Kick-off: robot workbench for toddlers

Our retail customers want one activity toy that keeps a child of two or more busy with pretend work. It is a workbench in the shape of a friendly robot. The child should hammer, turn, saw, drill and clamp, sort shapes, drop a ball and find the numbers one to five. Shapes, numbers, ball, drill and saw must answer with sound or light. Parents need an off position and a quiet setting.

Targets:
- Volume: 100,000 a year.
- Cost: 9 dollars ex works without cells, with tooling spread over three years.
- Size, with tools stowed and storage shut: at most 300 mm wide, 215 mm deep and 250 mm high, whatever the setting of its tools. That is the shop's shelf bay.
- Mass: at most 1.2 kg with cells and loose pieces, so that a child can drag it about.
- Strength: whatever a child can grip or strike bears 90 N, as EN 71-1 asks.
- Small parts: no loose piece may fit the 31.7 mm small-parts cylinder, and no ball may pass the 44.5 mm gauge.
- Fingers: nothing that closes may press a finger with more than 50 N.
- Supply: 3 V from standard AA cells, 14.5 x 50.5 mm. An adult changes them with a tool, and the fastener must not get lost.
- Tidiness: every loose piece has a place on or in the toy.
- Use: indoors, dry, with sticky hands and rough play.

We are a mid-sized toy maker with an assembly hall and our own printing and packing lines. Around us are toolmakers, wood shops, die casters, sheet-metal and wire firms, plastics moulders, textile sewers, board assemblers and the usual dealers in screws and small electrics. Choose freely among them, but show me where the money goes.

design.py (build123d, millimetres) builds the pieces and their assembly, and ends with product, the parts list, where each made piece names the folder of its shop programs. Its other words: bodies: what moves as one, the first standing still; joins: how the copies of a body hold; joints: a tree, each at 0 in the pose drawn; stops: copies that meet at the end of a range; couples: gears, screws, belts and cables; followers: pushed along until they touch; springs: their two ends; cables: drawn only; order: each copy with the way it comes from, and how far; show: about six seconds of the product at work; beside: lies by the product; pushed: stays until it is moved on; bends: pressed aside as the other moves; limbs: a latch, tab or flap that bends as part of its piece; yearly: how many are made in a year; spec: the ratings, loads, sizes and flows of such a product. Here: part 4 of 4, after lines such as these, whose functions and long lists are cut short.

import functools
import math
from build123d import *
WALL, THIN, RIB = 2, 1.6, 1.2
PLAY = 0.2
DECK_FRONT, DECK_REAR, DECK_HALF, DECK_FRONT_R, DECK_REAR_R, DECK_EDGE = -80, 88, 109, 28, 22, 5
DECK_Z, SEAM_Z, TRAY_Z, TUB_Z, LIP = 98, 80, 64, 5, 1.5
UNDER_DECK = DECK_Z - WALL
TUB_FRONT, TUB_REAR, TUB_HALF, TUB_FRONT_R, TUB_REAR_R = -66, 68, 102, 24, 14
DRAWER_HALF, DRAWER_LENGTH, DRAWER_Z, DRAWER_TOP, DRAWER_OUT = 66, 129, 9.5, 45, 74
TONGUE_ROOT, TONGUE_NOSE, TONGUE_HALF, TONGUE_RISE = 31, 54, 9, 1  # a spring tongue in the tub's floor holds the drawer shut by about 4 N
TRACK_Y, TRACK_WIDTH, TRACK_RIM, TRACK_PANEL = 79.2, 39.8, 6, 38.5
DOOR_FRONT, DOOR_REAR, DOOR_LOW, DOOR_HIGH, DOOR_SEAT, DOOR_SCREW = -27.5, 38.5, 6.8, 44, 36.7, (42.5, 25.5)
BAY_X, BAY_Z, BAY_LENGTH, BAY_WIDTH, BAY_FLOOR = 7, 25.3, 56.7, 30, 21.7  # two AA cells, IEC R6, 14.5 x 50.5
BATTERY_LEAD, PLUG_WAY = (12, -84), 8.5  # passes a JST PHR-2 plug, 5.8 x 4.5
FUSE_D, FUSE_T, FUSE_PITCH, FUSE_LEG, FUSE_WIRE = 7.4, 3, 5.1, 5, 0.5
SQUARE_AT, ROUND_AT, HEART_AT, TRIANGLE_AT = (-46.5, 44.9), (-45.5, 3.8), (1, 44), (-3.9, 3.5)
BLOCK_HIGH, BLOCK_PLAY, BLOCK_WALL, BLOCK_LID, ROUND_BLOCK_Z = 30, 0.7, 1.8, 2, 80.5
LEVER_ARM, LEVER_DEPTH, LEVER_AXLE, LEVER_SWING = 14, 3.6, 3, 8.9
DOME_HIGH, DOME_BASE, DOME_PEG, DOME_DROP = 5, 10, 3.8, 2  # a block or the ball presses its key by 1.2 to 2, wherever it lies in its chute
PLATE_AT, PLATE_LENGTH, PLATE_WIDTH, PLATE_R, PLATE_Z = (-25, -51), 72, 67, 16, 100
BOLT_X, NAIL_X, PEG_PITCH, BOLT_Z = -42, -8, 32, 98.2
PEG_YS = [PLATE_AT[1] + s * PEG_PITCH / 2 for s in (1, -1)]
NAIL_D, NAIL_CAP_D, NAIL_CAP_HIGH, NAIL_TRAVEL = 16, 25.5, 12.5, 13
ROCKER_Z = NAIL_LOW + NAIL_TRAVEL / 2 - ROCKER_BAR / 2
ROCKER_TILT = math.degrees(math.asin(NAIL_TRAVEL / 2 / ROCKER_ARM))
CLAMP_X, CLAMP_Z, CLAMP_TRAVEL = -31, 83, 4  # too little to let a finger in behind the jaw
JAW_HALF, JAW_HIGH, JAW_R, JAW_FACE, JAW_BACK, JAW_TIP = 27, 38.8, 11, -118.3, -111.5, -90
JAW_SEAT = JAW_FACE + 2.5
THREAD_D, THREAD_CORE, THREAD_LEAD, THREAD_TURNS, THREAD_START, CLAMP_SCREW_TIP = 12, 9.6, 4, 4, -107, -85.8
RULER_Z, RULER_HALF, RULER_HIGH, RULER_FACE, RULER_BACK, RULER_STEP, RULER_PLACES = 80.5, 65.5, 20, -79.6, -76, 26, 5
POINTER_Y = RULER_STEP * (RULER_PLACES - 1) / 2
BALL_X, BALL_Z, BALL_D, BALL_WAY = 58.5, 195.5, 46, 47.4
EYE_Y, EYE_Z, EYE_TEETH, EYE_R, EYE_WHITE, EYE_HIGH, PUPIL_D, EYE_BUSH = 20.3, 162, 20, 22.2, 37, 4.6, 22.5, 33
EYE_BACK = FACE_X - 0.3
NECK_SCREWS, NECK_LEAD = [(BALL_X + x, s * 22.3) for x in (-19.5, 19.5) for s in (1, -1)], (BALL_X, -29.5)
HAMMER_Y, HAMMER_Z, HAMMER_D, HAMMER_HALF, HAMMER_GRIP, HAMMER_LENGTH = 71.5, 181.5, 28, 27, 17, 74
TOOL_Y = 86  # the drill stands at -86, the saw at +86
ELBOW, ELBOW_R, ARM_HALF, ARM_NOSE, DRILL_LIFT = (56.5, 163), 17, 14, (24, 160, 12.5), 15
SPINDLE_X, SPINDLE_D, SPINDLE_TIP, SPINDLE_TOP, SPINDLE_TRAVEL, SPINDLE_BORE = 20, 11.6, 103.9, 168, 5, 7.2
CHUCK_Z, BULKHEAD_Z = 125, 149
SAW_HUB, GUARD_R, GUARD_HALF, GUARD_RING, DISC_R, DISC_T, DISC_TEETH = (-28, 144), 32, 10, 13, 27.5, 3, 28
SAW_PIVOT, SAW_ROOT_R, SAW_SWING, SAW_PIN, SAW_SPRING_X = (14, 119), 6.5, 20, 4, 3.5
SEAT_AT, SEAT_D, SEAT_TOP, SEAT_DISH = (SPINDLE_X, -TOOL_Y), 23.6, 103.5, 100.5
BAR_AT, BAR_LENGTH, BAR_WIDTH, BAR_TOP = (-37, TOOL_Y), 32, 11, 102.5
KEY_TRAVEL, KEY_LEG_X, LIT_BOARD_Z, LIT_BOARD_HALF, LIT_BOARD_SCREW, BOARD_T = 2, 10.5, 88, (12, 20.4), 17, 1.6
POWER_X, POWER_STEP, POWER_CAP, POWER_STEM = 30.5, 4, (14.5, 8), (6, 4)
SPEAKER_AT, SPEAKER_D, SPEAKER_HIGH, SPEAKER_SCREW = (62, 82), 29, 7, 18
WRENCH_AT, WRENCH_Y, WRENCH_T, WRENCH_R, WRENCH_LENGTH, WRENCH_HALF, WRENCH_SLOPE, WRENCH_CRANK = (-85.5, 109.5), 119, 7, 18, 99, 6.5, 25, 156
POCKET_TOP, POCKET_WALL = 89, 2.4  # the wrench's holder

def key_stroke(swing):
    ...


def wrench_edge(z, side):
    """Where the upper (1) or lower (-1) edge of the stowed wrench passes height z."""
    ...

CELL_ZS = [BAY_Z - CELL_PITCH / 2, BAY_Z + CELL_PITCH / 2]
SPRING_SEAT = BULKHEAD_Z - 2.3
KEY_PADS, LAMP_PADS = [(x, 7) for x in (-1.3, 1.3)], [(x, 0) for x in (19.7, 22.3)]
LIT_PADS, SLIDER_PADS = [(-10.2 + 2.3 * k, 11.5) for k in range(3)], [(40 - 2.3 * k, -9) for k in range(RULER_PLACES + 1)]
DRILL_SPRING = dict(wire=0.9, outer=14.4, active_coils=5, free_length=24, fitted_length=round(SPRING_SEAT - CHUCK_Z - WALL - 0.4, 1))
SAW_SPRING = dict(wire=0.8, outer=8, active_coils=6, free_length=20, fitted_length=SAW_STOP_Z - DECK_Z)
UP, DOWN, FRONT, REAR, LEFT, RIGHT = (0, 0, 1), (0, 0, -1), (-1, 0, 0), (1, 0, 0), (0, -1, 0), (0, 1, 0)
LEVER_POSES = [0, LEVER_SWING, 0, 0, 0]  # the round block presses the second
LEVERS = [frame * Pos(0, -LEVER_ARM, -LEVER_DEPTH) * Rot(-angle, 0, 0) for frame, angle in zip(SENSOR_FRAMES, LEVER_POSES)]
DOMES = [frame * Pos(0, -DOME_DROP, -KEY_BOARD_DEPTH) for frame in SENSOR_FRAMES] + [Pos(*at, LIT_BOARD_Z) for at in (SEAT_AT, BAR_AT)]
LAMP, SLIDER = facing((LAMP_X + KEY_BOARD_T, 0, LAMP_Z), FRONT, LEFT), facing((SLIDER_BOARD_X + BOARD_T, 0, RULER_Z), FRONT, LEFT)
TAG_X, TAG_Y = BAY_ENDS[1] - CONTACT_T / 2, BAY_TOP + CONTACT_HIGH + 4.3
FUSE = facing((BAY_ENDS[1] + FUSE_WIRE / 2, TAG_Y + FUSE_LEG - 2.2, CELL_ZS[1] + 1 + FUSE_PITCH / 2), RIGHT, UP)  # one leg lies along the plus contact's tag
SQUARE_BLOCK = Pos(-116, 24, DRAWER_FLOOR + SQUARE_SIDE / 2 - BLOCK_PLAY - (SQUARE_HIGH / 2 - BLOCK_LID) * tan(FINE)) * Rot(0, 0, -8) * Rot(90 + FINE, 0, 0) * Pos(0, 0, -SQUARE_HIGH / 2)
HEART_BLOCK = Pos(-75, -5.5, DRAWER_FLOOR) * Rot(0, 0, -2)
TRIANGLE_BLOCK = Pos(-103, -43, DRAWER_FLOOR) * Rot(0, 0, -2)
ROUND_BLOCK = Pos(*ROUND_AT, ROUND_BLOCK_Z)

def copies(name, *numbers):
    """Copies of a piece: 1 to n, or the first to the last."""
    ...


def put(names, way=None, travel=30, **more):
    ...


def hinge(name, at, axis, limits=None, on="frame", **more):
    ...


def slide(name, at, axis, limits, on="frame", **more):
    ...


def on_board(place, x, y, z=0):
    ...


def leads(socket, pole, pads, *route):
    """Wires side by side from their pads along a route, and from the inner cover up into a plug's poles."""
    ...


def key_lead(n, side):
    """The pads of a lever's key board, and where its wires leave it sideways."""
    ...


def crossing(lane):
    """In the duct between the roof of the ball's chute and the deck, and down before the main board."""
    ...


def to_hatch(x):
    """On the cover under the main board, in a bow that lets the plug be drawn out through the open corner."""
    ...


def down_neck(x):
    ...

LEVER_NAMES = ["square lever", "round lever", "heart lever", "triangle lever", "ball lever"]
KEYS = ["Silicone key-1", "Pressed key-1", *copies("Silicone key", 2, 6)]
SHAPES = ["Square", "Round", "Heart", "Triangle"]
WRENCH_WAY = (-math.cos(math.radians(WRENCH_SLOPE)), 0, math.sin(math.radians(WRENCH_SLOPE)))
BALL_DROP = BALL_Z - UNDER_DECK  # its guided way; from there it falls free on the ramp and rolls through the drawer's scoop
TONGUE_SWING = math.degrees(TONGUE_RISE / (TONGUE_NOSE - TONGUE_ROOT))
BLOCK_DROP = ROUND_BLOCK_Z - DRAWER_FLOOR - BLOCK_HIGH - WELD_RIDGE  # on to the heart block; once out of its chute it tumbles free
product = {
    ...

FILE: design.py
    "joints": [
        slide("drawer", (TUB_FRONT, 0, DRAWER_Z), FRONT, [-DRAWER_OUT, DRAWER_LENGTH - DRAWER_OUT], comes_out=True),
        slide("ball", (BALL_X, 0, BALL_Z), UP, [-BALL_DROP, 35], comes_out=True, holds_by=["Sensing lever-5", "Ball half-2"]),
        slide("round block", (*ROUND_AT, ROUND_BLOCK_Z), UP, [-BLOCK_DROP, 16], comes_out=True, holds_by=["Sensing lever-2", "Round block-1"]),
        slide("hammer", (BALL_X, HAMMER_Y, HAMMER_Z), UP, [0, 65], loose=True),
        slide("wrench", (WRENCH_AT[0], WRENCH_Y - WRENCH_T / 2, WRENCH_AT[1]), WRENCH_WAY, [0, 70], loose=True),
        hinge("right eye", (EYE_BACK, EYE_Y, EYE_Z), REAR),
        hinge("left eye", (EYE_BACK, -EYE_Y, EYE_Z), REAR),
        hinge("drill arm", (ELBOW[0], -TOOL_Y, ELBOW[1]), RIGHT, [0, DRILL_LIFT], holds_by="hand"),
        hinge("elbow knob", (ELBOW[0], -TOOL_Y, ELBOW[1]), LEFT, on="drill arm"),
        slide("spindle", (*SEAT_AT, BULKHEAD_Z), DOWN, [0, SPINDLE_TRAVEL], on="drill arm"),
        slide("drill seat", (*SEAT_AT, DECK_Z), DOWN, [0, KEY_TRAVEL]),
        hinge("saw arm", (SAW_PIVOT[0], TOOL_Y, SAW_PIVOT[1]), LEFT, [0, SAW_SWING]),
        hinge("saw disc", (SAW_HUB[0], TOOL_Y, SAW_HUB[1]), LEFT, on="saw arm"),
        slide("saw bar", (*BAR_AT, DECK_Z), DOWN, [0, KEY_TRAVEL]),
        slide("jaw", (CLAMP_X, JAW_BACK, CLAMP_Z), LEFT, [0, CLAMP_TRAVEL]),
        hinge("clamp screw", (CLAMP_X, JAW_SEAT, CLAMP_Z), LEFT, [0, 360 * CLAMP_TRAVEL / THREAD_LEAD], on="jaw"),
        *[hinge(f"{colour} bolt", (BOLT_X, y, BOLT_Z), UP, holds_by=["Click spring-1", f"Click wheel-{n}"]) for n, colour, y in zip((1, 2), ("teal", "orange"), PEG_YS)],
        slide("purple nail", (NAIL_X, PEG_YS[1], PLATE_Z), DOWN, [0, NAIL_TRAVEL], holds_by=["Nail brake-1", "Purple nail stem-1"]),
        hinge("rocker", (NAIL_X, PLATE_AT[1], ROCKER_Z), REAR, [0, 2 * ROCKER_TILT]),
        slide("green nail", (NAIL_X, PEG_YS[0], PLATE_Z), UP, [0, NAIL_TRAVEL]),
        slide("pointer", (RULER_FACE, POINTER_Y, RULER_Z), LEFT, [0, 2 * POINTER_Y], holds_by=["Wiper-1", "Slider board-1"]),
        slide("power slider", (POWER_X, -DECK_HALF, SEAM_Z), REAR, [-POWER_STEP, POWER_STEP], holds_by=["Switch case-1", "Switch slider-1"]),
        *[hinge(name, tuple(place.position), tuple(-Plane(place).x_dir), [-angle, LEVER_SWING + 1 - angle]) for name, place, angle in zip(LEVER_NAMES, LEVERS, LEVER_POSES)],
    ],
    "limbs": [{"name": "drawer detent", "of": "Body-1", "box": [(TONGUE_ROOT, -TONGUE_HALF - 0.7, TUB_Z - 1), (TONGUE_NOSE + 5.7, TONGUE_HALF + 0.7, DRAWER_Z + TONGUE_RISE + 1)],
               "at": (TONGUE_ROOT, 0, TUB_Z + WALL / 2), "axis": RIGHT, "range": [0, TONGUE_SWING + 0.3]}],
    "stops": [
        {"joint": "drawer", "at": -DRAWER_OUT, "between": ["Drawer-1", "Body-1"]},
        {"joint": "drill arm", "at": 0, "between": ["Drill arm near-1", "Drill column near-1"]},
        {"joint": "drill arm", "at": DRILL_LIFT, "between": ["Drill arm near-1", "Drill column near-1"]},
        *[{"joint": "spindle", "at": at, "between": ["Drill spindle-1", "Drill arm near-1"]} for at in (0, SPINDLE_TRAVEL)],
        *[{"joint": "saw arm", "at": at, "between": ["Saw guard near-1", on]} for at, on in ((0, "Saw foot-1"), (SAW_SWING, "Deck-1"))],
        {"joint": "purple nail", "at": NAIL_TRAVEL, "between": ["Purple nail cap-1", "Work plate-1"]},
        {"joint": "green nail", "at": 0, "between": ["Green nail cap-1", "Work plate-1"]},
        {"joint": "jaw", "at": CLAMP_TRAVEL, "between": ["Clamp clip-1", "Clamp nut-1"]},
        *[{"joint": "pointer", "at": at, "between": ["Carriage-1", "Ruler-1"]} for at in (0, 2 * POINTER_Y)],
    ],
    "couples": [
        {"follows": "left eye", "drive": "right eye", "ratio": -1, "between": ["Eye gear-2", "Eye gear-1"]},
        {"follows": "jaw", "drive": "clamp screw", "ratio": THREAD_LEAD / 360, "between": ["Clamp nut-1", "Clamp screw-1"]},
    ],
    "followers": [
        {"joint": "right eye", "between": ["Paddle wheel-1", *copies("Ball half", 2)], "pushed": True},
        {"joint": "ball lever", "between": ["Sensing lever-5", *copies("Ball half", 2)], "toward": -1},
        {"joint": "round lever", "between": ["Sensing lever-2", "Round block-1", "Round lid-1"], "toward": -1},
        {"joint": "drawer detent", "between": ["Body-1", "Drawer-1"], "toward": -1},
        {"joint": "drill seat", "between": ["Drill seat-1", "Drill spindle-1"], "toward": -1},
        {"joint": "saw bar", "between": ["Saw bar-1", "Saw disc-1"], "toward": -1},
        {"joint": "rocker", "between": ["Nail rocker-1", "Purple nail stem-1"], "toward": -1},
        {"joint": "green nail", "between": ["Green nail stem-1", "Nail rocker-1"], "toward": -1},
    ],
    "bends": [
        *[["Click spring-1", by] for by in copies("Click wheel", 2)],
        *[["Nail brake-1", f"{colour} nail stem-1"] for colour in ("Green", "Purple")],  # it is squeezed between them, and drawn at its free length
    ],
    "springs": [
        *[{"copy": key, "from": ["frame", tuple(place.position)], "to": [body, tuple(on_board(place, 0, 0, DOME_HIGH - key_stroke(LEVER_SWING) * (key == "Pressed key-1")))]}
          for key, place, body in zip(KEYS, DOMES, LEVER_NAMES + ["drill seat", "saw bar"])],
        {"copy": "Drill spring-1", "from": ["drill arm", (*SEAT_AT, SPRING_SEAT - DRILL_SPRING["fitted_length"])], "to": ["spindle", (*SEAT_AT, SPRING_SEAT)]},
        {"copy": "Saw spring-1", "from": ["frame", (SAW_SPRING_X, TOOL_Y, DECK_Z)], "to": ["saw arm", (SAW_SPRING_X, TOOL_Y, DECK_Z + SAW_SPRING["fitted_length"])]},
    ],
    # Supply: two AA cells, 3 V; 0.3 A at most, through a 0.5 A resettable fuse on the plus contact itself and the slide switch, which cuts the plus lead and tells low from high volume.
    # The voice controller reads four sorter keys, the ball's key, the drill's and the saw's key and five ruler pads, each against ground.
    # It drives the red drill and saw lamps directly (10 mA each) and the 8 ohm speaker through a transistor (0.25 A).
    # Lamp rail: 5 V, 16 mA, from a step-up converter that the controller enables; it keeps the blue forehead lamps alight down to empty cells.
    # There is no motor. All leads are 28 AWG (0.8 A) and end in keyed plugs under the main board; the plugs aren't drawn
    "cables": [
        *leads("cells", 1, [on_board(FUSE, FUSE_PITCH / 2, 0, 1 - FUSE_LEG), (TAG_X, TAG_Y, CELL_ZS[0])],
               (29, -93, 37), (21, -86, 45), (BATTERY_LEAD[0] + 1.5, BATTERY_LEAD[1], 53), (*BATTERY_LEAD, 60), (*BATTERY_LEAD, 66), (18, -91, 70),
               (32, -95, 65), (46, -95, 56), (58, -91, 50), (60, -84, 57), (58, -89, 65)),  # slack in the fenced well, so that the body can be laid aside
        *leads("sorter", 1, *key_lead(0, -1), (-17, 60, 93), (-3, 68, 93), (20, 69, 93), (31.5, 60, 93), (31, 42, 93), *crossing(3.2), *to_hatch(27)),
        *leads("sorter", 3, *key_lead(1, 1), (-22, 8, 92), (-22.2, -6, 84), (-20.5, -18, 75), (-8, -21.5, 73), (14, -22, 73), (20, -35, 73), (24, -44, 71), *to_hatch(24)),
        *leads("sorter", 5, *key_lead(2, 1), (25.5, 32, 93), *crossing(1.6), *to_hatch(30)),
        *leads("sorter", 7, *key_lead(3, 1), *crossing(0), *to_hatch(33)),
        *leads("saw", 1, [on_board(DOMES[6], *pad, -BOARD_T) for pad in LIT_PADS], (-42, 96, 78), (-28, 90, 74), (0, 80, 80), (22, 73, 90), (32.5, 61, 91), (32.5, 42, 91.5), *crossing(5.2)),
        *leads("speaker", 1, [(SPEAKER_AT[0] - 10, SPEAKER_AT[1] + y, UNDER_DECK - 4.4) for y in (-3, 3)], (46, 74, 89), (45, 55, 91), (39, 36, 92.5), (32, 22, 93), *crossing(7.2)),
        *leads("drill", 1, [on_board(DOMES[5], *pad, -BOARD_T) for pad in LIT_PADS], (11.5, -73.5, 78), (14.5, -72, 71)),
        *leads("ruler", 1, [on_board(SLIDER, *pad) for pad in SLIDER_PADS], (-60, -36, 71.5), (-45, -27, 70), (-10, -25, 70), (10, -27, 70), (17, -38, 70), (28, -46, 69.5), *to_hatch(42)),
        *leads("head", 1, [on_board(LAMP, *pad) for pad in LAMP_PADS], (38, -26, 191), (43, -32, 180), (45, -33, 160), (52, -32, 138), *down_neck(NECK_LEAD[0] - 1.2)),
        *leads("head", 3, *key_lead(4, -1), (71, -31, 171), (71.5, -31.5, 160), (65, -31, 138), *down_neck(NECK_LEAD[0] + 1.2)),
    ],
    "order": [
        *[{"group": f"key {n}", "steps": [put(board), put(KEYS[n - 1], tuple(Plane(place).z_dir), 10)]}
          for n, (board, place) in enumerate(zip(copies("Key board", 5) + copies("Lit board", 2), DOMES), 1)],
        *[{"group": f"{shape.lower()} block", "steps": [put(f"{shape} block-1"), put(f"{shape} lid-1", tuple(-Plane(place).z_dir), 10)]}
          for shape, place in zip(SHAPES, (SQUARE_BLOCK, ROUND_BLOCK, HEART_BLOCK, TRIANGLE_BLOCK))],
        {"group": "drawer", "steps": [put("Drawer-1"), *[put(f"@{shape} block", UP, 45) for shape in ("square", "heart", "triangle")]]},
        {"group": "ball", "steps": [put("Ball half-2"), put("Ball half-1", UP, 10)]},
        {"group": "hammer", "steps": [put("Hammer half-2"), put("Hammer half-1", LEFT, 10)]},
        {"group": "tube", "steps": [put("Ball tube-1"), put("Sensing lever-5", UP, 45), put("@key 5", UP, 45)]},
        {"group": "head", "steps": [
            put("Head front-1"), put("Forehead lens-1", REAR, 45), put("Lamp board-1", REAR, 35), put(copies("Lamp screw", 2), REAR, 40),
            put(copies("Eye axle", 2), REAR, 45), put("Paddle wheel-1", REAR, 30), put("Paddle screw-1", REAR, 30), put("Eye gear-1", FRONT, 15), put("Eye gear-2", FRONT, 15),
            put(copies("Eye screw", 2), FRONT, 15), put(copies("Eye face", 2), FRONT, 10),
            put("@tube", REAR, 35), put("Head rear-1", REAR, 45), put(copies("Head screw", 4), REAR, 55)]},
        {"group": "spindle", "steps": [put("Drill spindle-1"), put("Drill spring-1", DOWN, 50), put("Drill button-1", UP, 15)]},
        {"group": "drill", "steps": [
            put("Drill arm near-1"), put("Drill column near-1", RIGHT), put("@spindle", RIGHT), put("Drill column far-1", RIGHT), put(copies("Column screw", 2), RIGHT),
            put("Drill arm far-1", RIGHT), put("Arm screw-1", RIGHT), put("Elbow axle-1", RIGHT, 40), put("Knob-2", LEFT, 15), put("Knob screw-2", RIGHT, 40)]},
        {"group": "saw", "steps": [
            put("Saw guard near-1"), put("Saw disc-1", RIGHT), put("Saw handle-1", RIGHT, 20), put("Saw guard far-1", RIGHT), put(copies("Guard screw", 2), RIGHT),
            put("Knob-3", LEFT, 15), put("Knob screw-3", RIGHT, 30), put("Saw foot-1", DOWN, 25), put("Saw pin-1", RIGHT)]},
        {"group": "plate", "steps": [
            put("Work plate-1"), put(copies("Click wheel", 2), DOWN), put(["Teal bolt-1", "Orange bolt-1"], UP, 15), put(copies("Knob screw", 4, 5), DOWN, 25),
            put("Nail brake-1", DOWN, 20), put("Click spring-1", DOWN, 20), put("Click screw-1", DOWN, 20), put(["Green nail stem-1", "Purple nail stem-1"], DOWN, 45),
            put(["Green nail cap-1", "Purple nail cap-1"], UP, 20), put(copies("Nail screw", 2), DOWN, 55)]},
        {"group": "clamp", "steps": [put("Clamp jaw-1"), put("Clamp screw-1", RIGHT, 50), put("Knob-1", LEFT, 15), put("Knob screw-1", RIGHT, 50)]},
        {"group": "carriage", "steps": [put("Wiper-1"), put("Carriage-1", FRONT, 10)]},
        {"group": "ruler", "steps": [put("Ruler-1"), put("Pointer-1", FRONT, 15), put("@carriage", REAR, 15), put("Slider board-1", REAR, 10), put(copies("Ruler screw", 2), REAR, 20)]},
        {"group": "main board", "steps": [put("Main board-1"), put(["Switch case-1", "Switch slider-1"], DOWN, 10)]},
        {"group": "cover", "steps": [
            put("Inner cover-1"), put(copies("Sensing lever", 4), UP), *[put(f"@key {n}", UP) for n in (1, 2, 3, 4)], put("Nail rocker-1", UP), put("@ruler", UP)]},
        {"group": "minus contact", "steps": [put("Battery contact-1"), put("Battery spring-1", FRONT, 10)]},
        {"group": "link", "steps": [put("Battery link-1"), put("Battery spring-2", REAR, 10)]},
        {"group": "left track", "steps": [put("Left track-1"), put("Door insert-1", LEFT, 15), put("@minus contact", LEFT), put("Battery contact-2", LEFT), put("@link", LEFT), put("Fuse-1", RIGHT)]},
        {"group": "body", "steps": [
            put("Body-1"), put("@left track", LEFT, 40), put("Right track-1", RIGHT, 40), put(copies("Track screw", 2), LEFT, 55), put(copies("Track screw", 3, 4), RIGHT, 55)]},
        {"group": "deck", "steps": [
            put("Deck-1"), put("@drill", UP), put("@head", UP), put("Saw spring-1", UP), put("@saw", UP), put(copies("Deck screw", 11), DOWN, 45),
            put("@plate", UP, 40), put(copies("Plate screw", 3), DOWN, 40),
            put("@clamp", LEFT, 50), put("Clamp clip-1", DOWN), put("Clamp nut-1", DOWN), put(copies("Bridge screw", 2), DOWN),
            put(["Drill seat-1", "Saw bar-1"], DOWN, 45), put("@key 6", DOWN, 35), put("@key 7", DOWN, 35), put(copies("Board screw", 4), DOWN, 35),
            put("Speaker-1", DOWN, 35), put("Speaker strap-1", DOWN), put(copies("Speaker screw", 2), DOWN, 35),
            put("@main board", DOWN), put(copies("Board screw", 5, 7), DOWN)]},
        # The loaded cover stands upright, and the deck, on which nothing is loose, is lowered on to it; the pair is then turned over for screws, plugs, cap and body
        put("@cover"), put("@deck", UP, 40), put(copies("Cover screw", 4), DOWN, 40), put("Power cap-1", DOWN),
        put("@body", DOWN, 45), put(copies("Body screw", 6), DOWN, 90),
        put(copies("Cell", 2), LEFT),
        put("Battery door-1", path=[(2.2, -0.55, 0), (2.2, -20, 0)], turn={"at": (DOOR_FRONT, -TRACK_Y - DOOR_SEAT - 0.6, BAY_Z), "axis": DOWN, "angle": 8}), put("Door screw-1", LEFT, 15),
        put("@drawer", FRONT, 70),
        put("@round block", UP), put("@ball", UP, 45), put("@hammer", UP, 70), put("Wrench-1", WRENCH_WAY, 80), put("Screwdriver-1", UP),
    ],
    "show": [
        {"move": {"drawer": -DRAWER_OUT, "spindle": SPINDLE_TRAVEL, "saw arm": SAW_SWING, "purple nail": NAIL_TRAVEL, "pointer": POINTER_Y, "power slider": POWER_STEP}, "seconds": 1},
        {"light": True, "seconds": 0.4},
        {"move": {"spindle": 0, "saw arm": 0, "saw disc": 360, "pointer": 2 * POINTER_Y, "teal bolt": 180, "orange bolt": -180, "clamp screw": 180}, "seconds": 1.2},
        {"move": {"ball": -BALL_DROP, "drill arm": DRILL_LIFT, "elbow knob": 180, "purple nail": 0, "clamp screw": 360 * CLAMP_TRAVEL / THREAD_LEAD}, "seconds": 1.5},
        {"move": {"drawer": -25, "drill arm": 0, "pointer": 0}, "seconds": 0.8},
        {"move": {"round block": -BLOCK_DROP, "clamp screw": 0}, "seconds": 1},
        {"move": {"drawer": 0}, "seconds": 0.5},
    ],
    "beside": ["Screwdriver-1"],
    "spec": {
        "grams": 1030,
        "volts": 3,
        "loads": [  # what a child can grip or strike bears 90 N, as EN 71-1 asks
            {"on": "Purple nail cap-1", "newtons": 90, "way": DOWN},
            {"on": "Saw handle-1", "newtons": 90, "way": UP},
            {"on": "Drill button-1", "newtons": 90, "way": DOWN},
            {"on": "Pointer-1", "newtons": 90, "way": FRONT},
            {"on": "Deck-1", "newtons": 90, "way": RIGHT, "at": (wrench_edge(POCKET_TOP, -1) + 3, WRENCH_Y + PLAY, POCKET_TOP - 2)},
        ],
    },
}
